**Hand-over after the visit to the rental firm**

The firm rents transport robots to hospitals and large stores. It wants a cabinet delivery robot: a self-driving base picks up a closed, locked cabinet, carries it, leaves it standing at a ward and fetches the next. A parked cabinet rolls on its own wheels, so that staff can push it. Any base must take any cabinet, either way round. We should plan for 200 robots a year.

- **Load:** 150 kg, in three standard crates of 600 x 400 x 220 mm, 50 kg each. Staff reach them from either long side.
- **Size with cabinet:** at most 1,250 mm long, 700 wide and 1,750 high, for old ward doors and a low service tunnel. Robot and load together weigh at most 400 kg, for the goods lift.
- **Driving:** at least 1.1 m/s on vinyl and tile, ramps of 1:12 and sills of 10 mm. Fully loaded, it stops within 0.8 m from full speed.
- **Duty:** an eight-hour shift on one charge. The firm's 48 V charging plates lie on the floor and are 26 mm high.
- **Safety:** ISO 3691-4, with stop buttons to ISO 13850 that can be reached from all sides.

The units change hands every few weeks, and nobody on site is trained. Beds and trolleys hit them, so the shell must take a 200 N shove anywhere. An empty parked cabinet must neither roll nor tip when somebody pushes it sideways with 150 N at a height of 1.3 m. Everything is wiped with disinfectant between hirings, and drinks get spilt on it.

When a robot dies in a corridor, staff must be able to free it, set the cabinet down and get at the goods. The firm's own mechanics do the repairs, so damaged covers and worn drives must come off separately with hand tools.

The designer's answer:

**The way out from under the cabinet**

I allow 88 kg for an empty cabinet with its frame. With 150 kg of goods the base lifts 238 kg. My mass budget for the empty robot is 160 kg, but adding up the pieces comes nearer 184, so I size the drives for 334 kg loaded.

The parked cabinet needs casters, and these decide the layout. A 75 mm twin-wheel caster with 24 mm of trail sweeps a circle 137 mm across. If the base drove out lengthwise between casters along its sides, a 604 mm base would need 878 mm of width. Only 700 is allowed. A base narrow enough to fit between them would be about 420 mm wide, less than the drive wheels need. So the casters go beyond the ends, and the base leaves sideways.

Each end of the frame has one leg, at opposite corners, and a foot bar that carries two casters. The base's covers pass the leg covers with 20 mm, and the stop button on one end with 10. Its ends slope back below 120 mm, since a caster can swing in to 428 mm from the middle and the base reaches 454. The two free corners take the lidars.

Two fixed drive wheels can't creep sideways. Mecanum wheels could, but they need four drives and their small rollers meet every sill. I put an ordinary driven pair on a swivel that turns 90 degrees each way. The tyres sweep a circle of 525 mm, inside the 544 between the chassis webs.

**Keeping the tyres down**

With casters at all four corners and drive wheels in the middle, a rigid chassis hangs its tyres in the air at the foot of a ramp: 640 / 4 / 12 = 13 mm. Springs alone would have to be stiff for the full load and would then lift an empty robot off its casters.

I hang the swivel and the front casters on one bogie, pivoted 180 mm ahead of the drive axle. The tyres then take 320/500 x 140/320 = 28 % of any central load, a little more or less as the casters trail. At 4.2 degrees of tilt the tyres reach 18 mm below the line of the casters. Small sprung rockers even out left and right. Loaded, each tyre carries about 530 N.

- **Drive wheels:** a 1:12 ramp asks 272 N and rolling about 66 N. That is 338 N, or 13.5 N m a wheel. A 400 W servo with a 20:1 wheel gearbox gives 23 N m. Grip at a friction of 0.6 is 2 x 530 x 0.6 = 636 N on the level.
- **Swivel:** the worst case is both tyres gripping fully against each other, 2 x 318 N x 0.225 m = 143 N m. A 50:1 gearmotor and a 110:20 gear pair give 158. A crossed-roller ring of 165 mm carries the turntable, and the wheel cables rise through its bore. The small pinion is case hardened and the gear induction hardened, because the flanks are highly stressed.

**Up 20, down 50**

The deck must raise the casters 20 mm off the floor, then sink far enough for its docking pins to pass under the parked frame. With a 50 mm stroke the pins pass 15.5 mm under the notch of an unloaded, stiff frame. Sag uses up most of that.

A scissor lift needs its greatest force when folded flat, exactly where this one starts. I use four eccentric cams of 25 mm throw on two chained shafts. With the deck, about 250 kg on a largest lever of 27 mm asks 66 N m, and the gearmotor is rated at 110. At the top the cams stand on dead centre, so the load asks no torque while driving. Half a turn takes 4 s.

Two cones draw in a docking error of 10 mm. The electrical contacts sit in the middle with paired poles, so either way round works. A 200 N shove at 1.3 m puts 178 N m on an empty cabinet, whose weight resists with only 185. Two 700 N electromagnets therefore hold it down and add about 300.

**Making 200 a year**

At this volume most metal is laser cut, bent or sawn, with machining mainly for shafts, seats and gears. The chassis is mostly 6 mm aluminium sheet, welded, and drilled afterwards so that heat can't move the holes. The large covers are vacuum formed in 3 mm ABS, which asks for leaning walls and generous radii. On the base, on the frame's legs and at the cabinet's ends they are screwed on, so a cracked one is replaced without its neighbours; the frame's band and the doors' skins are bonded.

The frame is welded steel tube. The cabinet is a bolted skeleton of 30 mm aluminium profile with a stainless lining. It has a door on each long side and three levels with at least 240 mm of clear height. Gutters under the top cover's two slots lead spills past the battery and electronics.

**Assembly and service**

The lift, battery and electronics go into the welded chassis first, then the deck drops into its guides. The bogie is built on the bench and hangs on two pins, so the drives come out as one unit once the top and side covers are off. Eight screws free the top cover, whose leads are folded long enough to lift it while plugged in. Both chains can then be tightened with the bogie in place.

A key switch on the base lowers the deck or frees the brakes from a small battery of its own. The latches stay locked without power; a key in one door releases it.

**Check against the brief**

- **Size:** met, 1,129 mm over casters swung fully out, 607 wide (687 with casters moved out), 1,564 high, of 1,250 x 700 x 1,750.
- **Mass:** met on the estimate, 334 kg of 400.
- **Load and crates:** the crates fit, as each level leaves at least 630 x 500 x 240 mm. That a shelf bears 50 kg isn't shown and must be worked out. Base casters carry about 60 kg each of 150. Parked, a frame caster under a leg may see about 95 kg, and about 120 with the goods 150 mm aside. Nobody will centre loads, so the frame's casters are for 150 kg; casters for 100 would miss by 20.
- **Speed:** met, 150 rpm on 160 mm tyres is 1.26 m/s, against 1.1.
- **Stopping:** 1.5 m/s² takes 0.53 m, which leaves 0.27 m for reaction. Down a 1:12 ramp the brakes' 25 N m a wheel leave (625 + 66 - 272) / 334 = 1.25 m/s², or 0.63 m, so the control must hold it to 1.1 m/s there, for 0.48. To be tested.
- **Ramp:** torque met; grip to be tested. The frame's raised casters, swung fully out, clear the foot of a 1:12 ramp by only 1 mm before any sag, so that is to be tested too. Any sag beyond that grounds them, so the deck must rise that much higher and still sink as low.
- **Sill:** missed from rest. The front casters carry about 1.15 kN and need 0.75 of that, 0.86 kN, against 636 N of grip. The control therefore backs off and takes a run: 42 J at 0.5 m/s, for a climb of 12. A rolling start is to be tested.
- **Shift:** to be tested. 1,440 Wh over eight hours is 180 W. Computer, lidars, magnets, screen and driver logic take about 109 W, cameras, sonar, lamps, safety units and badge reader about 42, and steady rolling 83 more before losses. Before losses that allows driving for (180 - 151) / 83 = 35 % of the shift, and the firm must still say how much it drives. Non-stop driving would miss it, but the robot also halts at each cabinet. If a measured shift with its losses takes more than the 1,440 Wh, the battery must grow.
- **Charging plate:** met for plates with sloping edges up to 250 mm wide, which pass between the casters. The pads hang at 20 mm and give 8. Whether the firm's plates are like that has to be asked.
- **Parked push:** missed. The push unloads one of the two braked casters, and the other holds about 160 N, 100 at worst. The cabinet tips at 863 N x 0.181 m / 1.3 m = 120 N. Standing 150 N would take casters that swing out beyond the frame's sides. Their stems must move out from 205 mm to 275, for 863 x 0.251 / 1.3 = 167 N, and all four need brakes, for 200 N at worst. At the legs the foot bars end short of that, under the covers, so how they carry a stem and a pedal there must still be worked out. Nobody may lean on an open door either, so roller shutters must replace the doors. The model that follows lacks the changes that this list still asks for, and all of them hold up its release.
- **Shove on the shell:** 200 N at an end post's top gives about 145 MPa across its foot's screw holes, which it stands, as 5052-H32 yields at about 193. The ABS itself is to be tested.
- **Either way round, both sides:** met by the layout.
- **Dead robot:** met with a flat battery; missed if the lift's own driver or motor has failed, because the deck then stays up. The lift needs a clutch that engages a self-locking crank before it parts motor from chains, or a half-raised cabinet would drop. Only 12 mm lie free between motor bracket and sprocket, so room for it must still be found.
- **Repairs:** met for the drives and the screwed covers, missed for the bonded skins. The doors' skins go when shutters replace the doors. Four screws hold each leg cover, since a bonded one would not come off separately. The frame's band must be screwed on too, and split to come free. Its top is caught between the rails and the cabinet, so where it parts and what its screws hold in must still be worked out.
- **Spills:** to be tested. The gutters guard the electronics, but what runs in round the deck reaches the lift, whose motor and plug need a drip hood that isn't in the model yet.
- **Standards:** two stop buttons on the roof and two on the base feed a two-channel controller. The roof's are in reach from all sides, 1.43 m up and at most 0.29 m in. A bare base has its two on one side and one end, so reach from the others is to be tried, and may take two more. Conformity is to be tested. Guarding is missed: a finger can still reach the swivel gears and lift chains from below, and they need guards. The turntable passes 2 mm under the pinion, and the chains' guard must leave room for the crank's clutch, so the shape of both must still be worked out.
- **Disinfectant on ABS and acrylic:** to be tested.

The deck's guides are also short for the cams' side force. They rely on all four cams sharing the load, so I want that proven early.

design.py (build123d, millimetres) builds the pieces and their assembly, and ends with product, the parts list, where each made piece names the folder of its shop programs. Its other words: bodies: what moves as one, the first standing still; joins: how the copies of a body hold; joints: a tree, each at 0 in the pose drawn; stops: copies that meet at the end of a range; loops: pins that close a linkage; couples: gears, screws, belts and cables; followers: pushed along until they touch; rolls: how it runs on the floor; springs: their two ends; cables: drawn only; order: each copy with the way it comes from, and how far; show: about six seconds of the product at work; along: threaded on before the wire is fixed; bends: pressed aside as the other moves; carries: the load of its use; yearly: how many are made in a year; spec: the ratings, loads, sizes and flows of such a product; drives: what moves each axis; tools: tool points with their payload; unit: two parts of one bought reducer or screw. Part 1 of 5:

FILE: design.py
"""Cabinet delivery robot: a driving base with a cam lift, a caster frame that straddles it, and a cabinet."""

import math
from functools import cache

from build123d import *


# ---- Covers, vacuum formed in ABS
WALL = 3
DRAFT = 3                                # upright walls lean by this
SKIRT = 8                                # how far a form runs on past its trim line
SEAM = 1

# ---- Base, outside
BASE_X, BASE_Y = 454, 300
BASE_Z0, BASE_Z1 = 32, 328
BASE_SEAM_Z = 243                        # the shoulder is a cover of its own
CORNER_X, CORNER_Y = 435, 265            # where the bevelled corners meet the side and the end
CHIN_Z, CHIN_X = 120, 402                # the ends slope back under this height, to this x
END_FACE_X, EAR_Y, GAP_Y = 448, 228, 214
SHELF_Z, NOSE_X, NOSE_Y, POCKET_X = 258, 432, 100, 404
DIMPLE_Y, DIMPLE_Z, DIMPLE_LEAN = 34, 288, 8                          # the hollow in which each nose camera sits
BEVEL_Z, BEVEL_TURN = 241, 30             # a three-cornered bevel under each lidar: its foot, and how far it faces toward the end
SCOOP_X, SCOOP_Y = 110, 245              # the wall behind each lidar runs in from the side to this y
FACET_X, FACET_Z, FACET_Y, FACET_RUN = 208, 286, 242, 92
OBLONG_L, OBLONG_H, OBLONG_Z = 806, 208, 134
OBLONG_STEP, OBLONG_FLOOR, OBLONG_SLOPE, OBLONG_CROWN = 4, 5, 15, 2
PANEL_L, PANEL_H, PANEL_Z, PANEL_T, PANEL_SEAT = 410, 60, 195, 3, 2
LIGHT_BAR_L, LIGHT_BAR_H, LIGHT_BAR_Z = 266, 13, 177
SONAR_YS, SONAR_Z, SONAR_D = (-146, -122, 122, 146), 209, 16
RANGER_YS, RANGER_D = (-55, 55), 8
MARKER_X, MARKER_Z, MARKER_D = 356, 138, 12
LENS_T, BOND = 1.5, 0.1
CHEVRON = [(9, 30), (-4, 44), (-90, 68), (-90, 56), (-16, 35), (-9, 27)]    # upper half of a marker lens
LIDAR_X, LIDAR_Y, LIDAR_Z, LIDAR_DOME, LIDAR_HOLE = 414, -256, 218, 50, 54
CAMERA_BARREL, CAMERA_DEPTH, CAMERA_Z, UP_CAMERA = 16, 20, 266, (426, -168)
VENT_X, VENT_L, VENT_W = 358, 410, 8
GUTTER_L, GUTTER_W, GUTTER_H, GUTTER_T, GUTTER_FLANGE = 464, 20, 7, 1.5, 7      # under each slot
TOP_SCREW_X, TOP_SCREW_YS = 330, (-207, -98, 98, 207)
STOP_HOLE, STOP_SIDE_X, STOP_END_Z, POWER_Y = 22.3, 120, 299, 52      # 22 mm panel hole, IEC 60947-5-1
DECK_L, DECK_W, DECK_Z, DECK_T = 400, 460, 412, 10
DECK_SKIRT_T, DECK_SKIRT_Z0, DECK_SCREW_X, DECK_SCREW_Z = 1.5, 322, 180, 348

# ---- Caster frame, outside
BAND_X, BAND_Y, BAND_R = 448, 295, 70
BAND_Z0, BAND_Z1, NOTCH_L, NOTCH_Z = 375, 443, 500, 410
NOTCH_LINER_L, NOTCH_LINER_T, NOTCH_LINER_LIP = 578, 1, 15
NOTCH_LINER_R, NOTCH_LINER_EDGE = 3, 0.2      # a hand reaches it, so its corners are round and its edges broken
BAND_OPENING = (640, 400)
LEG_X0, LEG_X1, SHOULDER_X, SHOULDER_R = 474, 519, 523, 60
LEG_Y0, LEG_Y1, SHOULDER_Y, SHOULDER_Z, LEG_R = 162, 277, 6, 256, 50
FLUTE_Y0, FLUTE_Y1, FLUTE_Z, FLUTE_DEPTH = 184, 262, 148, 8
FOOT_X, FOOT_Z, FOOT_Y0 = 496, 117, -245
STEM_YS, STEM_D = (-205, 205), 12
TWIN_D, TWIN_W, TWIN_TRAIL, TWIN_CLEAR = 75, 60, 24, 20
TWIN_SHIM = 3                            # lowers each braked caster, so that it carries its share as the foot bar flexes
TWIN_TURNS = (-15, 172, -120, 160)
PEDAL_RISE, PEDAL_T, PEDAL_SWING = 15, 10, 50

# ---- Cabinet, outside
CAB_X, CAB_Y, CAB_R = 450, 285, 78
CAB_Z0, CAB_SEAM_Z, CAB_Z1 = 445, 1345, 1408
DOOR_X = CAB_X - CAB_R
HINGE_SEAM = 5                           # leaves a swinging door 2.5 clear of the rear panel
BROW_R, BROW_X, BROW_Z, TUCK_Z, TUCK = 105, 347, 1318, 500, 14
CREST_Y, CREST_Z0, CREST_Z1, CREST_STEP, CREST_RUN = 158, 625, 1178, 2, 3
CREST_FOOT_Y, CREST_FOOT_Z = 136, 512
STRIP_L, STRIP_W, STRIP_R, STRIP_Z, STRIP_T, STRIP_PROUD = 506, 22, 6, 925, 8, 3
STRIP_END_PLAY, STRIP_SIDE_PLAY = 1, 0.3                 # a diffuser's room in its slot, for the scatter of the cut, the paint and the glue
SWELL_Z, SWELL_H, SWELL_SLOPE = 922, 12, 36
SWELL = [(-335, 310), (250, 398), (345, 398)]            # upper half of a door's raised field
POD_W, POD_Y0, POD_Y1, POD_LIP, POD_TILT, POD_DRAFT = 260, 95, 252, 10, 48, 1
POD_SCREW_X, POD_SCREW_Z = 108, 104
SCREEN = (244, 172, 5)                   # the glass of a 10.1 inch panel computer

# ---- Chassis
TRAY_T, TRAY_BEND, TRAY_Y, TRAY_Z, STEP_X, STEP_Z, TRAY_X = 6, 9, 272, 202, 274, 126, 428
WEB_T, WEB_X, WEB_LOW_ZS, WEB_GUSSET, TRAY_RIB_W, TRAY_RIB_H = 6, 400, (92, 104), 30, 30, 8      # a web is deepest at the rear casters; a fully raised tyre swivels under the rear rib
CASTER_X, CASTER_Y, CASTER_BOLTS, CASTER_PLATE_T = 320, 205, (60, 60), 5
CASTER_D, CASTER_W, CASTER_TRAIL, CASTER_CROWN = 100, 32, 28, 13
BULKHEAD_T, BULKHEAD_Y, BULKHEAD_Z0, BULKHEAD_LIP = 3, 222, 150, 340
BULKHEAD_X = STEP_X + BULKHEAD_T
LOW_RAIL_Z, HIGH_RAIL_Z, DIN_W, DIN_H = 175, 270, 35, 7.5           # top-hat rail, EN 60715
LOW_CASE_H, HIGH_CASE_H = 68, 76         # a screwdriver has 15 under the low row to reach the clips, and the row clears the caster arms by 6
LOW_RAIL_YS, HIGH_RAIL_YS = (-140, 0, 140), (-50, 195)
CABLE_SLOT_L, CABLE_SLOT_H, CABLE_Z, POWER_LEAD_Y = 110, 22, 216, -72
FRONT_SLOT_YS, REAR_SLOT_YS = (-140, 0, 140), (-POWER_LEAD_Y,)      # the sheet between the cable slots carries the top cover
SADDLES = [*[(x, POWER_LEAD_Y) for x in (-220, -105, 105)], (190, 215), *[(x, y) for y in (-232, 256) for x in (-230, -80, 80, 230)]]
BLOCK_W, BLOCK_FOOT, BLOCK_SIZE, BLOCK_HOLE = 30, 4, (44, 14, 34), 33      # reach, rise to the bonded face, height
END_RAIL, END_RAIL_ZS = (10, 12, 420), (154, 235)                   # depth, height, length; below and above the sensor panel
END_POST_Y, END_POST_W, END_POST_T, END_POST_TOE, END_POST_SCREW_X, END_POST_SCREWS = 195, 34, 6, 396, 412, 16
CLIFF_X, CLIFF_Y = 414, 236
FLOOR_CAMERA_X, FLOOR_CAMERA_SIZE, FLOOR_CAMERA_SCREW_Y = 320, (50, 50, 28), 33
HUB_X, HUB_SIZE, HUB_SCREW_Y = 411, (24, 110, 40), 40
LEAD_HOLE_D, LEAD_HOLES, SOUNDER = 18, [(HUB_X, 100), (-HUB_X, -100)], (HUB_X, -100)      # for the floor camera's lead, and the charger's
BATTERY_X, BATTERY_SIZE, BATTERY_Z, BATTERY_FEET = -338, (112, 420, 180), 136, (76, 240)
CHARGER_Z, CHARGER_STROKE, CHARGER_SCREW_Y = 20, 8, 45              # the pads meet a floor plate 24 to 28 high, which passes under the covers
BOARD_SIZE, BOARD_CORNER, BOARD_T, BOARD_HOLES, BOARD_SCREW_HOLE, STANDOFF_L = (120, 76), 3, 1.6, (110, 66), 3.2, 10
SOCKETS = [(x, y) for y in (-28, 28) for x in (-36, -12, 12, 36)]      # J1 to J8 on either board
CONTROL_BOARD_Y = -145
MODULE_X = 375                           # front faces of what is clipped on the rails
LOW_ROW = {"converter": -141, "fuses": -95, "contactor": -48, "lift": 0, "right": 47, "left": 94, "swivel": 141}
RECEIVER_Y, PRECHARGE_Y, COMPUTER_Y, SAFETY_Y, RESCUE_Y = -71, -48, 40, 145, 195

# ---- Bogie: the drive wheels and the front casters share one pivot, so the tyres carry 28 % of any load and follow a ramp's foot by 18
# The pivot is the forward tipping line. With 150 kg the rear casters stay down to 3.4 m/s2, and to 2.0 with the goods 150 forward; brakes and drivers give 1.9 at most.
BOGIE_X, BOGIE_Z, BOGIE_DIP, BOGIE_RISE = 180, 142, 4.2, 3.4
BOGIE_TOP, BOGIE_T, BOGIE_PLAY = 180, 15, 1
TYRE_WAY, TYRE_RELIEF = 56, 2.5          # a flat under the plate clears the tyres on their bump stops, however the swivel stands
RIB_WAY, RIB_RELIEF = 40, 2              # a flat across its top clears the tray's front rib
MOTOR_SEAT, MOTOR_SEAT_FLOOR = (63, 63, 6.5), 9      # the swivel's motor is sunk, and so clears the lowered deck with the bogie on its upper stop
LUG_W, LUG_BOLTS, PIN_FLANGE, PIN_CIRCLE = 64, 46, (50, 6), 38
ARM_X0, ARM_POST, ARM_W, ARM_T, ARM_BOLT_X, ARM_BOLT_STEP, ARM_GAP = 210, 30, 80, 15, 221, 26, 4

# ---- Drive units and their swivel
WHEEL_D, WHEEL_W, TRACK, RIM_D, RIM_RECESS, RIM_WEB = 160, 50, 450, 140, 128, 8
AXLE_Z = WHEEL_D / 2
HUB_D, RIM_CIRCLE, RIM_SEAT = 100, 112, 20
SERVO_SQUARE, SERVO_PILOT, SERVO_CIRCLE, SERVO_SHAFT, SERVO_L = 60, 50, 70, 14, 146      # 400 W servo flange
CARRIER_CIRCLE = 86
PLATE_T, ROCKER_Y, CHEEK_Y = 12, 186, 162
PIVOT_X, PIVOT_D, ROCKER_DROOP, ROCKER_BUMP = 125, 20, 2, 3        # the rockers only even out left and right, and soften a sill
STOP_PIN, STOP_PIN_D = (92, 24), 12
TANG_W, TANG_H = 18, 18
SPRING_X, SPRING_Z, SPRING_OD, SPRING_WIRE, SPRING_COILS, SPRING_FITTED, SPRING_FREE = -108, 56, 31, 3.5, 5, 60, 70
TABLE_Z, TABLE_T, CHEEK_SCREW_XS = 122, 10, (56, 74, 112, 138)
MODULE, GEAR_TEETH, PINION_TEETH, GEAR_W, GEAR_HUB, BACKLASH = 2, 110, 20, 14, 2, 0.2
GEAR_BORE, GEAR_SPIGOT, GEAR_WINDOWS = 70, 4, (25, 170, 15)            # lightening holes: diameter, circle, number
PINION_Y = MODULE * (GEAR_TEETH + PINION_TEETH) / 2
PINION_BORE, PINION_HUB, PINION_KEY = 16, (30, 14), (5, 2)             # key DIN 6885: width, height over the shaft
PINION_GAP = 2                           # the turntable swings under the pinion and its shaft's end
RING_BORE, RING_SPLIT, RING_OD, RING_H, RING_CIRCLES = 80, 124, 165, 22, (97, 148)     # crossed-roller ring RU124X: ten M5 inside, ten counterbores outside
RING_HUB_D, RING_CLEAR_D = 112, 134      # its shoulders may reach out to 114 and in to 134
RING_Z, RING_COUNTERBORE = TABLE_Z + TABLE_T + GEAR_W + GEAR_HUB, 5.4

# ---- Lift
CAM_X, CAM_Z, CAM_Y, CAM_W, CAM_D, THROW = 127, 285, 140, 20, 88, 25      # the lowered dock pins pass under a parked frame that sags with its load
STROKE, OVERRUN = 2 * THROW, 1           # the upper stop lies beyond the cams' dead centre, so that they never meet it
SHAFT_D, CAM_BORE, JOURNAL_D, BEARING_OD, BEARING_W, BEARING_SHOULDER = 32, 28, 25, 52, 15, 45      # bearing 6205
CAM_KEY, SPROCKET_KEY, KEYWAY_Y = (8, 7, 16, 4), (10, 8, 56, 5), 62                   # DIN 6885: width, height, length, depth
STAND_Y, STAND_T, STAND_W, STAND_H, STAND_BOLTS, CAM_SENSOR_RISE, CHAIN_SET = 173, 20, 80, 148, 108, 54, 1.5
STAND_FOOT, T_SLOT, T_NUT = (124, 16), 8, (26, 13, 6, 4)                              # long T-slot nut DIN 508 M6: length, width, foot, neck
JACK_X, JACK_RISE, JACK_LUG = 48, 11, (12, 20, 20)                                    # a screw in each lug pushes a stand outward, and so tightens its chain
ROLLER_D, ROLLER_W, ROLLER_STUD = 32, 14, 12                                          # track roller KR32
ROLLER_Z = CAM_Z + THROW + (CAM_D + ROLLER_D) / 2
ROLLER_BLOCK, ROLLER_BLOCK_BOLTS = (44, 16, 48), 26
GUIDE_X, GUIDE_Y, GUIDE_D, GUIDE_CIRCLE, GUIDE_FLANGE, BUSH_OD, BUSH_L, BUSH_FLANGE = 172, 112, 20, 48, 8, 26, 50, 4
GUIDE_TUBE_D, GUIDE_PLAY, GUIDE_HOLE = 36, 0.4, 7      # the play lets a tube lean by 0.4 across its flange, and the holes let it shift by 1 each way
KEEPER, TOMMY_HOLE = (24, 8.4, 2), (6, 32)                                            # washer DIN 9021 M8; a post's cross hole, and how far down
BRACKET_Y, BRACKET_T, BRACKET_BOLT_X, LIFT_PILOT, LIFT_CIRCLE, LIFT_SHAFT = 16, 15, 100, 80, 100, 20
CHAIN_PITCH, SPROCKET_TEETH, CHAIN_YS = 12.7, 20, (74, 50)                            # chain 08B, ISO 606: front, rear
DOCK_PIN_X, DOCK_PIN_D, DOCK_CATCH, DOCK_LAND, DOCK_SPIGOT = 90, 24, 10, 2.5, 12      # a cone of 45 degrees draws in a docking error of 10
DOCK_PIN_H = DOCK_CATCH + DOCK_LAND
CONTACT_SIZE, CONTACT_BOLTS, SEAT_SENSOR = (64, 24), 80, (60, -195)                   # the contacts are central, so the base docks either way round
MAGNET_X, MAGNET_D, MAGNET_H, MAGNET_BOLTS = 150, 50, 27, 66

# ---- Steel of the frame, and the cabinet's inside
TUBE_W, TUBE_H, TUBE_WALL, TUBE_R, KNEE_R = 40, 25, 3, 4.5, 75
DOCK_T, DOCK_L = 8, 480                  # the plate spans the deck, ties the rails, and is thick enough for the magnets' flux
RAIL_Z = BAND_Z1 - WALL - TUBE_H / 2
RAIL_X0, LEG_TUBE_X, CROSS_XS, GUSSET_T = -385, 495.5, (-350, 350), 3
PROFILE, PROFILE_WALL, POST_X, POST_Y, SPACER_D = 30, 3.5, 350, 235, 24      # the wall bears an M8 head at 15 N m
SKELETON_Z0, SKELETON_Z1, CROSS_BAR_ZS = BAND_Z1, 1347, (545, 1140)
ROOM_X, ROOM_Y = POST_X - PROFILE / 2, POST_Y + PROFILE / 2
ROOM_Z0, ROOM_Z1 = SKELETON_Z0 + PROFILE, SKELETON_Z1 - PROFILE
MID_Z = (ROOM_Z0 + ROOM_Z1) / 2
LINER_T, SHELF_T, SHELF_END_T, SHELF_LIP, SHELF_SCREW = 0.8, 1.2, 1.5, 25, 15
SHELF_ZS = (ROOM_Z0 + SHELF_LIP, 765, 1030)
PANEL_BOSS_Y, ROOF_BOSS_X, BOSS_FOOT, BOSS_STEM = 186, 250, 26, 14
GASKET_W, GASKET_T, DOOR_GAP = 7, 5, 3.6
DOOR_SEAM = 2.5                          # under the roof: the loaded skeleton racks by 0.8
DOOR_T, DOOR_TRAY_X, DOOR_TRAY_H, DOOR_RETURN = 2, 345, 862, 16
HINGE_X, HINGE_Y, HINGE_STEP, DOOR_SWING = -359, -277, 305, 110
LEAF_SCREWS, LEAF_SCREW_Y, HINGE_SCREWS = 42, -267, 22
STRIKER_X, STRIKER_SCREWS, LATCH_SCREWS, LATCH_LEAD_Y, KEY_HOLE = 322, 44, 52, 190, 12.5
STAY_PIVOT, STAY_L, TRACK_Y, STAY_SCREWS, STAY_SCREW_DROP = (-110, -232), 390, -225, 56, 25
EQUIPMENT_Z, EQUIPMENT_H, EQUIPMENT_T, EQUIPMENT_SCREWS = 700, 180, 2, 140
LOCK_BOARD_Y, CABINET_BATTERY_Y, CABINET_BATTERY_SCREWS = 60, -110, 166
TRANSMITTER_Y, TRANSMITTER_SCREWS = 170, 106
POD_LEAD_Y, READER, ROOF_STOP_X = 160, (215, 215), 250
BRAKE_SCREW_Y, KEY_PLUG_D, KEY_TURN = 19, 8, 90

PITCH = {3: 0.5, 4: 0.7, 5: 0.8, 6: 1, 8: 1.25, 10: 1.5, 12: 1.75, 16: 2}
CLEAR = {3: 3.4, 4: 4.5, 5: 5.5, 6: 6.6, 8: 9}
CLINCH_HOLE = {4: 5.4, 5: 6.4}
THREAD_DEPTH, ROLLER_BLOCK_THREAD, POST_THREAD, DECK_EDGE_THREAD, DOCK_PIN_THREAD, POST_END_THREAD, BAR_END_THREAD = 14, 13, 18, 11, 12, 26, 22
STANDOFF_D, PILOT_42, PILOT_48 = 4.2, 3.4, 3.8
SIDES = (-1, 1)
UP, DOWN = (0, 0, 1), (0, 0, -1)
HALF_TURN = Rot(0, 0, 180)
BOTH = [Location(), HALF_TURN]


# ---- Features that many pieces share
def block(x0, x1, y0, y1, z0, z1, mode=Mode.ADD):
    with Locations(((x0 + x1) / 2, (y0 + y1) / 2, (z0 + z1) / 2)):
        Box(abs(x1 - x0), abs(y1 - y0), abs(z1 - z0), mode=mode)


def rod(d, length, at=(0, 0, 0), way=UP, mode=Mode.ADD):
    with Locations(Plane(origin=at, z_dir=way)):
        Cylinder(d / 2, length, align=(Align.CENTER, Align.CENTER, Align.MIN), mode=mode)


def cone(d0, d1, length, at, way=UP, mode=Mode.ADD):
    with Locations(Plane(origin=at, z_dir=way)):
        Cone(d0 / 2, d1 / 2, length, align=(Align.CENTER, Align.CENTER, Align.MIN), mode=mode)


def bore(d, length, at=(0, 0, 0), way=UP):
    rod(d, length, at, way, Mode.SUBTRACT)


def drilled(d, depth, at, way):
    """A blind hole that ends in the drill's point."""
    bore(d, depth, at, way)
    cone(d, 0, 0.3 * d, Vector(at) + Vector(way) * depth, way, Mode.SUBTRACT)


def tapped(d, depth, at, way):
    """A blind thread, drilled three pitches deeper."""
    drilled(d - PITCH[d], depth + 3 * PITCH[d], at, way)
    bore(d, depth, at, way)


def holes(d, points):
    """Round holes in the sketch at hand."""
    with Locations(*points):
        Circle(d / 2, mode=Mode.SUBTRACT)


def grid(length, width, at=(0, 0)):
    return [(at[0] + a * length / 2, at[1] + b * width / 2) for a in SIDES for b in SIDES]


def circle(d, count, start=0, at=(0, 0)):
    angles = [math.radians(start + k * 360 / count) for k in range(count)]
    return [(at[0] + d / 2 * math.cos(a), at[1] + d / 2 * math.sin(a)) for a in angles]


def outline(points, radii=0):
    """A polygon with one corner radius, or one for each corner."""
    radii = radii if isinstance(radii, (list, tuple)) else [radii] * len(points)
    with BuildSketch() as sketch:
        with BuildLine():
            Polyline(*points, close=True)
        make_face()
        for point, radius in zip(points, radii):
            if radius:
                fillet(sketch.vertices().sort_by_distance((*point, 0))[0], radius)
    face = sketch.sketch.face()
    return face if face.normal_at().Z > 0 else -face


def beside(points, w, closed=True):
    """The line that runs w to the left of these points."""
    ways = [(Vector(*b) - Vector(*a)).normalized() for a, b in zip(points, [*points[1:], points[0]])]
    pairs = zip([ways[-1], *ways], ways) if closed else zip([ways[0], *ways[:-1]], [*ways[:-1], ways[-2]])
    shifts = [(a + b) * (w / (1 + a.dot(b))) for a, b in pairs]
    return [(x - s.Y, y + s.X) for (x, y), s in zip(points, shifts)]


def inset(points, radii, w):
    """A counter-clockwise outline drawn in by w; a negative radius marks a hollow corner."""
    return outline(beside(points, w), [abs(r - w) if r else 0 for r in radii])


def bent(points, t, radius=None):
    """The section of a sheet that lies to the left of these points, bent at this inner radius or at one thickness."""
    inner = radius or t
    lefts = [(b[0] - a[0]) * (c[1] - b[1]) > (b[1] - a[1]) * (c[0] - b[0]) for a, b, c in zip(points, points[1:], points[2:])]
    here, there = ([0, *[inner + t if left == outer else inner for left in lefts], 0] for outer in (True, False))
    return outline([*points, *beside(points, t, closed=False)[::-1]], here + there[::-1])


def rounded(length, width, radius, at=(0, 0)):
    with BuildSketch() as sketch:
        with Locations(at):
            RectangleRounded(length, width, radius)
    return sketch.sketch.face()


def oblong(length, width, at=(0, 0), turn=0):
    with BuildSketch() as sketch:
        with Locations(at):
            SlotOverall(length, width, rotation=turn)
    return sketch.sketch.face()


def half_section(outside, inside=(), edge=0.5):
    """Radius and height round a turned piece, from its steps (diameter, length) upward, with its edges broken."""
    def stairs(steps):
        points, z = [], 0
        for d, length in steps:
            points += [(d / 2, z), (d / 2, z + length)]
            z += length
        return points
    loop = stairs(outside) + stairs(inside or [(0, sum(length for _, length in outside))])[::-1]
    points = []
    for a, b, c in zip([loop[-1], *loop], loop, [*loop[1:], loop[0]]):
        before, after = Vector(*b) - Vector(*a), Vector(*c) - Vector(*b)
        if b[0] and before.cross(after).Z > 0 and min(before.length, after.length) > edge:
            points += [tuple(Vector(*b) + way.normalized() * edge)[:2] for way in (-before, after)]
        else:
            points.append(b)
    return points


def turned(section):
    revolve(Plane.XZ * outline(section), Axis.Z)


def across(y):
    """The plane at y on which a sketch reads x, z; it faces -y."""
    return Plane.XZ.offset(-y)


def along(x):
    """The plane at x on which a sketch reads y, z; it faces +x."""
    return Plane.YZ.offset(x)


def level(z):
    return Plane.XY.offset(z)


def spot(at, way=UP, x_dir=None):
    """The place at this point whose z points that way."""
    return Plane(origin=at, z_dir=way, x_dir=x_dir or ((0, 1, 0) if abs(way[0]) > 0.9 else (1, 0, 0))).location


def window(sketch, plane, depth):
    extrude(plane * sketch, amount=depth, both=True, mode=Mode.SUBTRACT)


def leaning(origin, out, up, degrees):
    """The plane of a wall that faces out and leans back toward up."""
    angle = math.radians(degrees)
    return Plane(origin=origin, z_dir=Vector(out).normalized() * math.cos(angle) + Vector(up) * math.sin(angle))


def facetted(planes, w):
    """The body behind all these planes, drawn in by w."""
    with BuildPart() as body:
        Box(3000, 3000, 3000)
        for plane in planes:
            split(bisect_by=plane.offset(-w), keep=Keep.BOTTOM)
    return body.part


def creases(part, wanted):
    """The sharp edges of a form whose middles are wanted."""
    meeting = {}
    for face in part.faces():
        for edge in face.edges():
            meeting.setdefault(edge, []).append(face)
    return [edge for edge, faces in meeting.items() if len(faces) == 2 and wanted(edge @ 0.5)
            and faces[0].normal_at(edge @ 0.5).dot(faces[1].normal_at(edge @ 0.5)) < 0.995]


def shell_of(form, x0, x1, y0, y1, z0, z1):
    """A formed sheet, trimmed square."""
    add(form(0))
    add(form(WALL), mode=Mode.SUBTRACT)
    block(x0, x1, y0, y1, z0, z1, Mode.INTERSECT)


# ---- Covers of the base. A form is the body that lies w under a cover's outside.
NOSE_LEAN = math.degrees(math.atan2(BASE_X - 2 - NOSE_X, BASE_Z1 - BASE_SEAM_Z))
CORNER_WAY = (BASE_Y - CORNER_Y, BASE_X - CORNER_X)
FACET_SLOPE = math.degrees(math.atan2(BASE_Y - FACET_Y, BASE_Z1 - FACET_Z))
CROWN_Y = BASE_Y + OBLONG_CROWN
MITRE = math.tan(math.pi / 8)            # how far a 45 degree step moves sideways for each mm of wall


def nose_plane(end):
    return leaning((end * (BASE_X - 2), 0, BASE_SEAM_Z), (end, 0, 0), UP, NOSE_LEAN)


def dimple_plane(end):
    return leaning(seat(nose_plane(end), None, 0, DIMPLE_Z).origin, (end, 0, 0), UP, DIMPLE_LEAN)


def flank_plane(side):
    return leaning((0, side * BASE_Y, BASE_SEAM_Z), (0, side, 0), UP, DRAFT)


def facet_plane(side):
    return leaning((0, side * BASE_Y, FACET_Z), (0, side, 0), UP, FACET_SLOPE)


def seat(plane, x, y, z):
    """The place on a wall at two of these coordinates (None for the third), with its own x level."""
    point = [v or 0 for v in (x, y, z)]
    k = (x, y, z).index(None)
    point[k] = (plane.origin - Vector(*point)).dot(plane.z_dir) / tuple(plane.z_dir)[k]
    return Plane(origin=point, x_dir=Vector(UP).cross(plane.z_dir), z_dir=plane.z_dir)


SIDE_CAMERAS = [seat(flank_plane(side), 0, None, CAMERA_Z) for side in SIDES]
NOSE_CAMERAS = [seat(dimple_plane(end), None, 0, CAMERA_Z - 4) for end in (1, -1)]
UP_CAMERAS = [Plane(origin=(end * UP_CAMERA[0], end * UP_CAMERA[1], SHELF_Z), x_dir=(0, end, 0), z_dir=UP) for end in (1, -1)]
STOP_BUTTONS = [seat(facet_plane(1), STOP_SIDE_X, (BASE_Y + FACET_Y) / 2, None), seat(nose_plane(-1), None, 0, STOP_END_Z)]
POWER_BUTTON = seat(nose_plane(-1), None, POWER_Y, STOP_END_Z)
RELEASE_KEY = seat(facet_plane(1), -STOP_SIDE_X, (BASE_Y + FACET_Y) / 2, None)
BUTTONS = [*STOP_BUTTONS, POWER_BUTTON, RELEASE_KEY]
TOP_SCREWS = [(end * TOP_SCREW_X, y) for end in SIDES for y in TOP_SCREW_YS]


def facet_scoop(side, w):
    """The sloping field in the middle of each shoulder."""
    field = facet_plane(side)
    ramps = [Plane(origin=(end * FACET_X, side * BASE_Y, FACET_Z), z_dir=(end * (BASE_Z1 - FACET_Z), -side * 22, -FACET_RUN)) for end in SIDES]
    outside = [level(BASE_Z1 + 30), Plane(origin=(0, side * (BASE_Y + 30), 0), z_dir=(0, side, 0))]
    return facetted([Plane(origin=field.origin, z_dir=-field.z_dir), *ramps, *outside], -w)


def dimple_scoop(end, w):
    back = dimple_plane(end)
    ramps = [Plane(origin=(back.origin.X, side * DIMPLE_Y, DIMPLE_Z), z_dir=(-2 * end, side, 0.1)) for side in SIDES]
    return facetted([Plane(origin=back.origin, z_dir=-back.z_dir), *ramps], -w)


def bevel_scoop(end, w):
    turn = math.radians(BEVEL_TURN)
    bevel = leaning((end * CORNER_X, -end * BASE_Y, BEVEL_Z), (end * math.sin(turn), -end * math.cos(turn), 0), UP, 45)
    return facetted([Plane(origin=bevel.origin, z_dir=-bevel.z_dir), level(SHELF_Z + 1)], -w)


def shelf_scoop(points, radii, w):
    """A shelf let into the shoulder, with leaning walls."""
    with BuildPart() as scoop:
        extrude(level(SHELF_Z - w) * inset(points, radii, -w), amount=BASE_Z1 - SHELF_Z + 10 + w, taper=-2 * DRAFT)
        fillet(scoop.edges().group_by(Axis.Z)[0], 5 + w)
    return scoop.part


@cache
def top_cover_form(w):
    far, floor = BASE_X + 40, BASE_SEAM_Z - SKIRT
    lidar_shelf = [(SCOOP_X - 110, -BASE_Y - 20), (SCOOP_X - 110, -BASE_Y - 60), (far, -BASE_Y - 60), (far, 20 - NOSE_Y),
                   (POCKET_X, -NOSE_Y - 22), (POCKET_X, -SCOOP_Y)]
    pocket = [(far, NOSE_Y - 20), (far, EAR_Y + 12), (POCKET_X, EAR_Y - 6), (POCKET_X, NOSE_Y + 22)]
    corners = [leaning((end * CORNER_X, side * BASE_Y, BASE_SEAM_Z), (end * CORNER_WAY[0], side * CORNER_WAY[1], 0), UP, NOSE_LEAN - 1)
               for end in SIDES for side in SIDES]
    with BuildPart() as form:
        add(facetted([*map(nose_plane, SIDES), *map(flank_plane, SIDES), *corners, level(BASE_Z1), Plane(origin=(0, 0, floor - w), z_dir=DOWN)], w))
        fillet([edge for edge in form.edges() if abs((edge % 0.5).Z) > 0.5], 22 - w)
        scoops = [shelf_scoop(lidar_shelf, [12, 12, 12, 12, 20, -42], w), shelf_scoop(pocket, [12, 12, 14, 20], w)]
        with PolarLocations(0, 2):
            add(scoops, mode=Mode.SUBTRACT)
        add([facet_scoop(side, w) for side in SIDES], mode=Mode.SUBTRACT)
        fillet(creases(form.part, lambda point: point.Z > floor + 1), 7 - w)
        add([scoop(end, w) for scoop in (dimple_scoop, bevel_scoop) for end in SIDES], mode=Mode.SUBTRACT)
    return form.part


def top_cover_windows():
    return [rounded(DECK_L + 12, DECK_W + 10, 6), *[oblong(VENT_L, VENT_W, (end * VENT_X, 0), 90) for end in SIDES]]


def top_cover_holes():
    """Place and diameter of each drilled hole."""
    return [*[(place, CAMERA_BARREL + 0.5) for place in (*SIDE_CAMERAS, *NOSE_CAMERAS, *UP_CAMERAS)], *[(place, STOP_HOLE) for place in BUTTONS],
            *[(Plane(origin=(x, y, BASE_Z1)), CLEAR[4]) for x, y in TOP_SCREWS]]


def make_top_cover():
    with BuildPart() as cover:
        shell_of(top_cover_form, -500, 500, -400, 400, BASE_SEAM_Z, 400)
        for sketch in top_cover_windows():
            window(sketch, level(BASE_Z1), 30)
        for end in SIDES:
            bore(LIDAR_HOLE, 20, (end * LIDAR_X, end * LIDAR_Y, SHELF_Z + 10), DOWN)
        for place, d in top_cover_holes():
            bore(d, WALL + 2, place.offset(1).origin, -place.z_dir)
    return cover.part


@cache
def side_cover_form(w):
    top, low, out = BASE_SEAM_Z + SKIRT, BASE_Z0 - SKIRT, (0, -1, 0)
    chin = Vector(CHIN_Z - BASE_Z0, 0, CHIN_X - BASE_X - 6).normalized()
    bevel = math.degrees(math.atan2(CORNER_WAY[1], CORNER_WAY[0]))
    walls = [across(-BASE_Y), *[leaning((end * CORNER_X, -BASE_Y, 0), (end, 0, 0), out, bevel) for end in SIDES],
             *[leaning((end * BASE_X, -CORNER_Y, CHIN_Z), (end * chin.X, 0, chin.Z), out, bevel - 6) for end in SIDES]]
    rim = [leaning((0, -BASE_Y, top + w), UP, out, 5), leaning((0, -BASE_Y, low - w), DOWN, out, 5), Plane(origin=(0, SKIRT + w - CORNER_Y, 0), z_dir=(0, 1, 0))]
    crown = OBLONG_STEP + OBLONG_FLOOR + w * MITRE / 2
    groove = [(-w * MITRE, 0), (OBLONG_STEP - w * MITRE, -OBLONG_STEP), (crown, -OBLONG_STEP), (crown + OBLONG_SLOPE, OBLONG_CROWN)]
    rings = [across(w - BASE_Y - high) * oblong(OBLONG_L - 2 * step, OBLONG_H - 2 * step, (0, OBLONG_Z)) for step, high in groove]
    with BuildPart() as form:
        add(facetted(walls + rim, w))
        fillet(creases(form.part, lambda point: low + 1 < point.Z < top - 1 and point.Y < SKIRT - CORNER_Y - 1), 9 - w)
        loft(rings[:2], ruled=True, mode=Mode.SUBTRACT)
        loft(rings[2:], ruled=True)
    return form.part


def make_side_cover():
    with BuildPart() as cover:
        shell_of(side_cover_form, -500, 500, -400, -CORNER_Y, BASE_Z0, BASE_SEAM_Z - SEAM / 2)
        for end in SIDES:
            bore(MARKER_D + 0.2, WALL, (end * MARKER_X, -CROWN_Y, MARKER_Z), (0, 1, 0))
    return cover.part


def make_marker_lens():
    """The tinted lens that each marker lamp shines through."""
    radii = [14, 14, 1, 1, 6, 6]
    with BuildPart() as lens:
        extrude(outline([*CHEVRON, *[(x, -y) for x, y in CHEVRON[::-1]]], radii + radii[::-1]), amount=LENS_T)
    return lens.part


def chin_profile(x, w):
    """An end of the base seen from the side: upright at x, sloping back under the chin."""
    low, top, back = BASE_Z0 - SKIRT, BASE_SEAM_Z + SKIRT, CHIN_X - 2 * SKIRT
    foot = x - (END_FACE_X - CHIN_X) * (CHIN_Z - low) / (CHIN_Z - BASE_Z0)
    return inset([(back - w, low - 1), (foot, low), (x, CHIN_Z), (x, top), (back - w, top + 4)], [0, 0, 16, 0, 0], w)


@cache
def end_cover_form(w):
    shift, grow = w * MITRE / 2, w * MITRE + PANEL_SEAT + 0.5
    stations = [(-CORNER_Y - SKIRT, BASE_X), (-EAR_Y - shift, BASE_X), (-GAP_Y - 2 - shift, END_FACE_X)]
    stations += [(-y, x) for y, x in stations[::-1]]
    with BuildPart() as form:
        loft([across(y) * chin_profile(x, w) for y, x in stations], ruled=True)
        for side in SIDES:
            split(bisect_by=leaning((CHIN_X - 2 * SKIRT, side * (CORNER_Y + SKIRT - 1), 0), (0, side, 0), (1, 0, 0), DRAFT), keep=Keep.BOTTOM)
        loft([along(END_FACE_X - w - deep) * rounded(PANEL_L + 2 * (grow - deep), PANEL_H + 2 * (grow - deep), 4 + grow - deep, (0, PANEL_Z))
              for deep in (0, PANEL_SEAT)], mode=Mode.SUBTRACT)
    return form.part


def end_cover_windows():
    """The opening behind the sensor panel, and the two gaps that the cliff sensors look through."""
    return [rounded(2 * SONAR_YS[-1] + 28, PANEL_H - 6, 6, (0, PANEL_Z)), *[rounded(70, CHIN_Z - 20, 8, (side * (GAP_Y + 35), (CHIN_Z + 12) / 2)) for side in SIDES]]


def make_end_cover():
    with BuildPart() as cover:
        shell_of(end_cover_form, CHIN_X - SKIRT, 500, SEAM - CORNER_Y, CORNER_Y - SEAM, BASE_Z0, BASE_SEAM_Z - SEAM / 2)
        for sketch in end_cover_windows():
            window(sketch, along(END_FACE_X), 70)
    return cover.part


def make_sensor_panel():
    with BuildPart() as panel:
        with BuildSketch():
            RectangleRounded(PANEL_L, PANEL_H, 4)
            holes(SONAR_D + 0.5, [(y, SONAR_Z - PANEL_Z) for y in SONAR_YS])
            holes(RANGER_D + 0.5, [(y, SONAR_Z - PANEL_Z) for y in RANGER_YS])
            add(oblong(LIGHT_BAR_L + 0.2, LIGHT_BAR_H + 0.2, (0, LIGHT_BAR_Z - PANEL_Z)), mode=Mode.SUBTRACT)
        extrude(amount=PANEL_T)
    return panel.part


def make_light_bar():
    with BuildPart() as bar:
        extrude(oblong(LIGHT_BAR_L, LIGHT_BAR_H), amount=PANEL_T + 1)
    return bar.part


def cover_block_section():
    reach, rise, height = BLOCK_SIZE
    line = [(-reach, 0), (-12, 0), (0, rise), (0, height)]
    return outline([*line, *beside(line, BLOCK_FOOT, closed=False)[::-1]], [0.5, 6, 6, 0.5, 0.5, 2, 2, 0.5])


def make_cover_block():
    """Bonded by its face at x = 0 inside a side cover, and screwed to the chassis by its foot at y = 0."""
    with BuildPart() as piece:
        extrude(cover_block_section(), amount=BLOCK_W)
        bore(CLEAR[4], BLOCK_FOOT, (-BLOCK_HOLE, 0, BLOCK_W / 2), (0, 1, 0))
    return piece.part


END_POST_X = END_FACE_X - WALL - END_RAIL[0]
END_POST_YS = [side * END_POST_Y for side in SIDES]


def make_end_rail():
    """Bonded inside an end cover with elastic adhesive, along its whole face toward +x; it runs along z."""
    depth = END_RAIL[0]
    with BuildPart() as rail:
        Box(*END_RAIL)
        for z in END_POST_YS:
            bore(4, depth, (-depth / 2, 0, z), (1, 0, 0))
    return rail.part


def make_end_post():
    """Stands on the tray's step behind an end cover's two rails, and takes a knock on them: 200 N at the top bend it by 2, at 100 MPa."""
    side = [(END_POST_TOE, STEP_Z), (END_POST_X, STEP_Z), (END_POST_X, BASE_SEAM_Z)]
    with BuildPart() as piece:
        extrude(across(0) * bent(side, END_POST_T, TRAY_BEND), amount=END_POST_W / 2, both=True)
        for side, z in zip(SIDES, END_RAIL_ZS):
            bore(CLEAR[4], END_POST_T, (END_POST_X, 0, z), (-1, 0, 0))
            bore(CLEAR[4], END_POST_T, (END_POST_SCREW_X, side * END_POST_SCREWS / 2, STEP_Z))
    return piece.part


def gutter_section():
    wall, rim = GUTTER_W / 2, GUTTER_W / 2 + GUTTER_FLANGE
    half = [(wall, -GUTTER_H), (wall, -GUTTER_T), (rim, -GUTTER_T), (rim, 0), (wall - GUTTER_T, 0), (wall - GUTTER_T, GUTTER_T - GUTTER_H)]
    radii = [2.3, 0.8, 0.4, 0.4, 2.3, 0.8]
    return outline(half + [(-x, y) for x, y in half[::-1]], radii + radii[::-1])


def make_gutter():
    """Bonded tight by both flanges under a slot of the top cover; what runs in leaves by its ends, beyond the electrics."""
    with BuildPart() as gutter:
        extrude(gutter_section(), amount=GUTTER_L)
    return gutter.part


# ---- Skins of the caster frame
@cache
def band_form(w):
    floor, far = BAND_Z0 - SKIRT, SHOULDER_X + 30
    half = [(BAND_X, -BAND_Y), (BAND_X, SHOULDER_Y - 42), (far, SHOULDER_Y + 14), (far, BAND_Y)]
    side = [(SHOULDER_X + 0.5, floor - w), (SHOULDER_X - 2, BAND_Z1), (2 - SHOULDER_X, BAND_Z1), (-SHOULDER_X - 0.5, floor - w)]
    with BuildPart() as form:
        extrude(level(floor) * inset(half + [(-x, -y) for x, y in half], [BAND_R, -60, 0, 0] * 2, w), amount=BAND_Z1 - floor + 5, taper=DRAFT)
        extrude(across(0) * inset(side, [0, SHOULDER_R, SHOULDER_R, 0], w), amount=BAND_Y + 10, both=True, mode=Mode.INTERSECT)
        fillet(creases(form.part, lambda point: point.Z > floor + 1), 9 - w)
    return form.part


POSTS = grid(2 * POST_X, 2 * POST_Y)


def make_band():
    with BuildPart() as band:
        shell_of(band_form, -600, 600, -400, 400, BAND_Z0, 500)
        window(rounded(*BAND_OPENING, 20), level(BAND_Z1), 10)
        for x, y in POSTS:
            bore(SPACER_D + 1, 10, (x, y, BAND_Z1 + 1), DOWN)
        block(-NOTCH_L / 2, NOTCH_L / 2, -400, 400, 0, NOTCH_Z, Mode.SUBTRACT)     # the deck passes here
    return band.part


def notch_liner_blank():
    x, top = NOTCH_L / 2, RAIL_Z - TUBE_H / 2
    side = [(x + NOTCH_LINER_LIP, top), (x, top), (x, BAND_Z0 + NOTCH_LINER_T), (x - NOTCH_LINER_LIP, BAND_Z0 + NOTCH_LINER_T)]
    with BuildPart() as liner:
        extrude(across(0) * bent(side, NOTCH_LINER_T), amount=NOTCH_LINER_L / 2, both=True)
        corners = liner.edges().filter_by(Axis.Z).group_by(Axis.X)
        fillet(corners[0] + corners[-1], NOTCH_LINER_R)
    return liner.part


def make_notch_liner():
    """Lines one side of the deck's way under the frame, from notch to notch; its upper flange is bonded under both rails."""
    with BuildPart() as liner:
        add(notch_liner_blank())
        chamfer(creases(liner.part, lambda point: True), NOTCH_LINER_EDGE)
    return liner.part


LEG_SLANT = (LEG_Y0 - SHOULDER_Y) / (BAND_Z0 - SHOULDER_Z)
BAR_NOTCH_Z = FOOT_Z + TUBE_H + 0.5
LEG_SCREWS = grid(18, 52, (POST_Y, 202))      # y and z, on the flute's floor, which lies on the leg's tube


@cache
def leg_cover_form(w):
    top, low, back = BAND_Z0 + SKIRT + w, FOOT_Z - SKIRT, LEG_X0 - SKIRT
    shoulder = [(LEG_Y0 - 1, SHOULDER_Z), (BAND_Y + 1, SHOULDER_Z), (BAND_Y + 1, top), (SHOULDER_Y - LEG_SLANT * (top - BAND_Z0), top)]
    post = [(LEG_Y0, low), (LEG_Y1, low), (LEG_Y1, SHOULDER_Z + 30), (LEG_Y0, SHOULDER_Z + 30)]
    flute = [(FLUTE_Y0, FLUTE_Z), (FLUTE_Y1, FLUTE_Z), (FLUTE_Y1, SHOULDER_Z - 8), (FLUTE_Y0, SHOULDER_Z - 8)]
    with BuildPart() as upright:
        extrude(along(back) * inset(post, [0, LEG_R, 0, 0], w), amount=LEG_X1 - w - back, taper=DRAFT)
        fillet(creases(upright.part, lambda point: point.X > LEG_X1 - w - 0.1 and point.Z < SHOULDER_Z), 5 - w)
        loft([along(LEG_X1 - w - deep) * inset(flute, [14, 36, 14, 14], deep - w * MITRE) for deep in (0, FLUTE_DEPTH)], mode=Mode.SUBTRACT)
    with BuildPart() as form:
        extrude(along(back) * inset(shoulder, [16, 12, 0, 0], w), amount=SHOULDER_X - w - back, taper=DRAFT)
        fillet(form.edges().group_by(Axis.X)[-1].filter_by(lambda edge: (edge @ 0.5).Z < BAND_Z0), 7 - w)
        add(upright.part)
    return form.part


def make_leg_cover():
    with BuildPart() as cover:
        shell_of(leg_cover_form, LEG_X0, 600, -100, 400, FOOT_Z, BAND_Z0 - SEAM / 2)
        block(0, LEG_X1 - WALL, LEG_Y0 - 5, LEG_Y0 + 10, 0, BAR_NOTCH_Z, Mode.SUBTRACT)
        for y, z in LEG_SCREWS:
            bore(CLEAR[5], WALL, (LEG_X1 - FLUTE_DEPTH, y, z), (-1, 0, 0))
    return cover.part


# ---- Skins of the cabinet
CAB_FLARE = CAB_R * math.tan(math.radians(DRAFT))


def crest_scoop(points, deep, w):
    with BuildPart() as scoop:
        shift = w * math.tan(math.atan(1 / CREST_RUN) / 2)
        loft([along(CAB_X - w - down) * inset(points, [0] * len(points), (down - deep) * CREST_RUN - shift) for down in (0, deep)], ruled=True)
    return scoop.part

@cache
def end_panel_form(w):
    back, low, top, reach = DOOR_X - SKIRT, CAB_Z0 - SKIRT, CAB_SEAM_Z + SKIRT, CAB_Y + 10 - CREST_Y
    plan = [(back - w, -CAB_Y), (CAB_X, CAB_FLARE - CAB_Y), (CAB_X, CAB_Y - CAB_FLARE), (back - w, CAB_Y)]
    brow = [(CREST_Y, CREST_Z1), (CREST_Y + reach, CREST_Z1 + reach), (CREST_Y + reach, top + 20)]
    crest = [(CREST_FOOT_Y, CREST_FOOT_Z), (CREST_FOOT_Y, CREST_Z0 - 24), (CREST_Y - CREST_STEP * CREST_RUN, CREST_Z0), (CREST_Y - CREST_STEP * CREST_RUN, CREST_Z1)]
    tucks = [leaning((CAB_X, 0, TUCK_Z), (1, 0, 0), DOWN, math.degrees(math.atan2(TUCK, TUCK_Z - CAB_Z0))),
             leaning((CAB_X - CREST_STEP, 0, BROW_Z), (1, 0, 0), UP, 6),
             leaning((back, 0, top + w), UP, (1, 0, 0), DRAFT), leaning((back, 0, low - w), DOWN, (1, 0, 0), DRAFT)]
    with BuildPart() as form:
        extrude(level(low) * inset(plan, [0, CAB_R, CAB_R, 0], w), amount=top - low)
        for plane in tucks:
            split(bisect_by=plane.offset(-w), keep=Keep.BOTTOM)
        for half, deep in ((brow, CREST_STEP), (crest, 2 * CREST_STEP)):
            add(crest_scoop(half + [(-y, z) for y, z in half[::-1]], deep, w), mode=Mode.SUBTRACT)
    return form.part


def strip_seat(side):
    """The middle of a light strip, on a corner of the cabinet."""
    out = Vector(1, side, 0).normalized()
    centre = Vector(DOOR_X, side * (CAB_Y - CAB_FLARE - CAB_R * math.tan(math.radians(45 - DRAFT / 2))), STRIP_Z)
    return Plane(origin=centre + out * CAB_R, x_dir=UP, z_dir=out)


def strip_slot():
    return rounded(STRIP_L + STRIP_END_PLAY, STRIP_W + STRIP_SIDE_PLAY, STRIP_R + STRIP_SIDE_PLAY / 2)


def make_rear_panel():
    with BuildPart() as panel:
        shell_of(end_panel_form, DOOR_X + SEAM, 500, -400, 400, CAB_Z0, CAB_SEAM_Z)
    return panel.part


def make_front_panel():
    with BuildPart() as panel:
        add(make_rear_panel())
        for side in SIDES:
            window(strip_slot(), strip_seat(side), 10)
    return panel.part


def make_diffuser():
    with BuildPart() as diffuser:
        extrude(rounded(STRIP_L, STRIP_W, STRIP_R), amount=STRIP_T)
    return diffuser.part


@cache
def door_skin_form(w):
    """A flat skin with a raised field that fades toward the latch."""
    field = [(x, SWELL_Z - z) for x, z in SWELL] + [(x, SWELL_Z + z) for x, z in SWELL[::-1]]
    left, right, face = SWELL[0][0], SWELL[-1][0], w - CAB_Y
    with BuildPart() as swell:
        loft([across(face - high) * inset(field, [50, 200, 40, 40, 200, 50], step) for step, high in ((0, 0), (SWELL_SLOPE, SWELL_H))])
        tilt = math.degrees(math.atan2(SWELL_H, right - left - SWELL_SLOPE))
        split(bisect_by=leaning((left, face - SWELL_H, 0), (0, -1, 0), (1, 0, 0), tilt), keep=Keep.BOTTOM)
    with BuildPart() as form:
        block(-DOOR_X - SKIRT, DOOR_X + SKIRT, face, SKIRT + WALL - CAB_Y, CAB_Z0 - SKIRT, CAB_SEAM_Z + SKIRT)
        add(swell.part)
    return form.part


DOOR_TAIL_X = HINGE_SEAM - DOOR_X - SEAM


def make_near_door_skin():
    with BuildPart() as skin:
        shell_of(door_skin_form, DOOR_TAIL_X, DOOR_X - SEAM, -400, WALL - CAB_Y, CAB_Z0 + SEAM, CAB_SEAM_Z + SEAM / 2 - DOOR_SEAM)
    return skin.part


def make_far_door_skin():
    """The near skin's mirror image, with a hole for the key that frees this door."""
    with BuildPart() as skin:
        add(make_near_door_skin())
        mirror(about=Plane.XZ, mode=Mode.REPLACE)
        bore(KEY_HOLE, WALL, (STRIKER_X, CAB_Y, MID_Z), (0, -1, 0))
    return skin.part


@cache
def roof_form(w):
    floor = CAB_SEAM_Z - SKIRT + 2
    plan = [(CAB_X + 1, -CAB_Y), (CAB_X + 1, CAB_Y), (-CAB_X, CAB_Y), (-CAB_X, -CAB_Y)]
    with BuildPart() as form:
        extrude(level(floor) * inset(plan, [CAB_R] * 4, w), amount=CAB_Z1 - floor + 5, taper=DRAFT)
        with BuildSketch(across(0)):
            with Locations((BROW_X / 2 - CAB_X, CAB_Z1 - BROW_R)):
                SlotCenterToCenter(BROW_X + 2 * CAB_X, 2 * (BROW_R - w))
        extrude(amount=CAB_Y + 10, both=True, mode=Mode.INTERSECT)
        fillet(creases(form.part, lambda point: point.Z > floor + 1), 14 - w)
    return form.part


ROOF_STOPS = [(end * ROOF_STOP_X, 0) for end in (1, -1)]                # stop buttons that are reached from all sides, ISO 13850
ROOF_HOLES = [((0, POD_LEAD_Y), 20), (READER, 10), *[(at, STOP_HOLE) for at in ROOF_STOPS]]     # the first two pass the leads of screen and reader


def make_roof():
    with BuildPart() as roof:
        shell_of(roof_form, -500, 500, -400, 400, CAB_SEAM_Z + SEAM / 2, 1500)
        for (x, y), d in ROOF_HOLES:
            bore(d, WALL, (x, y, CAB_Z1), DOWN)
    return roof.part


POD_SLOPE = leaning((0, POD_Y1, POD_LIP), UP, (0, 1, 0), POD_TILT)
SCREEN_SEAT = seat(POD_SLOPE, 0, POD_Y1 - (SCREEN[1] / 2 + 10) * math.cos(math.radians(POD_TILT)), None)
POD_BACK = leaning((0, POD_Y0, 0), (0, -1, 0), UP, POD_DRAFT)
POD_SCREWS = [seat(POD_BACK, side * POD_SCREW_X, None, POD_SCREW_Z) for side in SIDES]


@cache
def pod_form(w):
    walls = [leaning((0, POD_Y1, 0), (0, 1, 0), UP, POD_DRAFT), *[leaning((side * POD_W / 2, 0, 0), (side, 0, 0), UP, POD_DRAFT) for side in SIDES]]
    with BuildPart() as form:
        add(facetted([POD_SLOPE, POD_BACK, *walls, Plane(origin=(0, 0, -w), z_dir=DOWN)], w))
        fillet(form.edges().filter_by(Axis.X).sort_by(Axis.Z)[-1], 16 - w)
        fillet(form.edges().filter_by(Axis.X).filter_by(lambda edge: 1 < edge.center().Z < 2 * POD_LIP), 8 - w)
        fillet(creases(form.part, lambda point: point.Z > 1), 5 - w)
    return form.part


def pod_shell():
    """The screen housing as it leaves the mould; its window draws upward."""
    opening = rounded(SCREEN[0] - 17, (SCREEN[1] - 15) * math.cos(math.radians(POD_TILT)), 3, (0, SCREEN_SEAT.offset(-WALL / 2).origin.Y))
    with BuildPart() as pod:
        add(pod_form(0))
        add(pod_form(WALL), mode=Mode.SUBTRACT)
        extrude(opening, amount=200, taper=-POD_DRAFT, mode=Mode.SUBTRACT)
    return pod.part


def make_screen_housing():
    with BuildPart() as pod:
        add(pod_shell())
        for place in POD_SCREWS:
            bore(CLEAR[4], WALL, place.origin, -place.z_dir)
    return pod.part


# ---- Chassis
CASTERS = grid(2 * CASTER_X, 2 * CASTER_Y)                              # the rear pair, then the front
CAMS = grid(2 * CAM_X, 2 * CAM_Y)
GUIDES = grid(2 * GUIDE_X, 2 * GUIDE_Y)
TRAY_UNDER, STEP_UNDER = TRAY_Z - TRAY_T, STEP_Z - TRAY_T
STAND_SCREWS = [(x + end * STAND_BOLTS / 2, math.copysign(STAND_Y + STAND_T / 2, y)) for x, y in CAMS for end in SIDES]
JACKS = grid(2 * JACK_X, 2 * STAND_Y + STAND_T)
GUIDE_SCREWS = [point for guide in GUIDES for point in circle(GUIDE_CIRCLE, 4, 45, guide)]
BRACKET_SCREWS = [(end * BRACKET_BOLT_X, BRACKET_Y + BRACKET_T / 2) for end in SIDES]
REAR_CASTER_SCREWS, FRONT_CASTER_SCREWS = ([point for caster in pair for point in grid(*CASTER_BOLTS, caster)] for pair in (CASTERS[:2], CASTERS[2:]))
BATTERY_SCREWS = grid(*BATTERY_FEET, (BATTERY_X, 0))
CHARGER_SCREWS = [(BATTERY_X, side * CHARGER_SCREW_Y) for side in SIDES]
FLOOR_CAMERA_SCREWS = [(FLOOR_CAMERA_X, side * FLOOR_CAMERA_SCREW_Y) for side in SIDES]
HUB_SCREWS = grid(2 * HUB_X, 2 * HUB_SCREW_Y)
CLIFFS = grid(2 * CLIFF_X, 2 * CLIFF_Y)
LIDAR_FOOT_X, LIDAR_FOOT_YS, LIDAR_WEB_X, LIDAR_BRACKET_W, LIDAR_BOLTS = LIDAR_X - 40, (-4, 14), LIDAR_X - 25, 44, 24
LIDAR_FOOT_SCREWS = [(end * LIDAR_FOOT_X, end * (LIDAR_Y + y)) for end in (1, -1) for y in LIDAR_FOOT_YS]
SIDE_BLOCKS = [(-325, STEP_Z), (-180, TRAY_Z), (180, TRAY_Z), (325, STEP_Z)]
SIDE_BLOCK_SCREWS = [(end * x, end * (WALL + BLOCK_HOLE - CROWN_Y), z) for end in (1, -1) for x, z in SIDE_BLOCKS]
END_FOOT_SCREWS = [(end * END_POST_SCREW_X, y + side * END_POST_SCREWS / 2) for end in (1, -1) for y in END_POST_YS for side in SIDES]
WALL_SCREWS = [(end, y) for end in (1, -1) for y in LOW_RAIL_YS]
TRAY_HOLES = [(CLEAR[4], HUB_SCREWS), (CLEAR[5], CHARGER_SCREWS), (GUIDE_HOLE, GUIDE_SCREWS), (CLEAR[6], BRACKET_SCREWS + BATTERY_SCREWS), (CLEAR[8], REAR_CASTER_SCREWS)]
TRAY_THREADS = [*[(x, y, STEP_Z) for x, y in LIDAR_FOOT_SCREWS + FLOOR_CAMERA_SCREWS + END_FOOT_SCREWS], *SIDE_BLOCK_SCREWS]
PIN_SCREWS = circle(PIN_CIRCLE, 3, 90)
DIP, RISE = math.radians(BOGIE_DIP), math.radians(BOGIE_RISE)
ARM_TOP, ARM_X1 = STEP_UNDER + ARM_T, CASTER_X + ARM_W / 2
ARM_STOP_Z = round(BOGIE_Z + ((STEP_X - BOGIE_X) * math.sin(DIP) - BOGIE_Z + ARM_TOP) / math.cos(DIP), 2)         # a caster arm stops on its window's top
TAIL_X = round(BOGIE_X - (TRAY_UNDER - BOGIE_Z - (BOGIE_TOP - BOGIE_Z) * math.cos(RISE)) / math.sin(RISE), 1)     # the bogie's tail stops under the tray


def make_chassis_tray():
    """A raised middle over the bogie, and a low step at each end; the bogie's arms reach through the front one."""
    half, way = [(STEP_X, TRAY_Z), (STEP_X, STEP_Z), (TRAY_X, STEP_Z)], ARM_W + 2 * ARM_GAP
    with BuildPart() as tray:
        extrude(across(0) * bent([*half[::-1], *[(-x, z) for x, z in half]], TRAY_T, TRAY_BEND), amount=TRAY_Y, both=True)
        fillet(tray.edges().filter_by(Axis.Z).filter_by(lambda edge: abs(edge.center().X) > TRAY_X - 1), 20)
        with BuildSketch(level(TRAY_Z)):
            for d, points in (*TRAY_HOLES, (RING_HUB_D, [(0, 0)]), (KEEPER[0] + 2, GUIDES), (4, [point[:2] for point in TRAY_THREADS]), (12, CLIFFS),
                              (LEAD_HOLE_D, LEAD_HOLES), (STOP_HOLE, [SOUNDER])):
                with Locations(*points):
                    Circle(d / 2)
            add([rounded(80, 110, 15, (end * 200, 0)) for end in SIDES] + [rounded(64, 130, 15, (0, -180))])
            add([rounded(40, 64, 15, point) for point in grid(450, 340) + grid(154, 230)])
            add([rounded(84, 76, 8, (0, PINION_Y)), rounded(36, 48, 8, (0, PINION_Y + 26))])         # for the swivel's motor, and its socket
            add([rounded(T_NUT[0] + 2 * CHAIN_SET + 1, T_SLOT, 0.5, point) for point in STAND_SCREWS])      # the stands slide to set the chains
        extrude(amount=-TRAY_Z, mode=Mode.SUBTRACT)
        for x, y in CASTERS[2:]:
            extrude(level(ARM_TOP) * rounded(2 * way, way, 4, (ARM_X1 + ARM_GAP + 2 - way, y)), amount=-2 * ARM_T, mode=Mode.SUBTRACT)
            window(rounded(way, 2 * ARM_T, 3, (y, ARM_STOP_Z - ARM_T)), along(STEP_X), TRAY_T)
        for end, y in WALL_SCREWS:
            bore(4, TRAY_T, (end * STEP_X, end * y, LOW_RAIL_Z), (-end, 0, 0))
    return tray.part


def make_chassis_web():
    """Runs along each edge of the tray, under both steps, and carries a pin of the bogie."""
    rear, front = WEB_LOW_ZS
    side = [(-WEB_X, STEP_Z), (-WEB_X, STEP_UNDER - 8), (-CASTER_X, rear), (-STEP_X + 80, rear), (-STEP_X + 120, front), (WEB_X, front), (WEB_X, STEP_Z),
            (STEP_X, STEP_Z), (STEP_X, TRAY_Z), (-STEP_X, TRAY_Z), (-STEP_X, STEP_Z + 2 * WEB_GUSSET), (-STEP_X - WEB_GUSSET, STEP_Z)]
    with BuildPart() as web:
        with BuildSketch():
            add(outline(side, [1, 4, 40, 40, 40, 10, 1, TRAY_BEND, TRAY_BEND + TRAY_T, TRAY_BEND + TRAY_T, 0, 4]))
            add([oblong(130, 44, (x, (front + TRAY_Z) / 2)) for x in (-160, 0)], mode=Mode.SUBTRACT)
            holes(PIVOT_D, [(BOGIE_X, BOGIE_Z)])
            holes(5, [(BOGIE_X + x, BOGIE_Z + z) for x, z in PIN_SCREWS])
        extrude(amount=WEB_T)
    return web.part
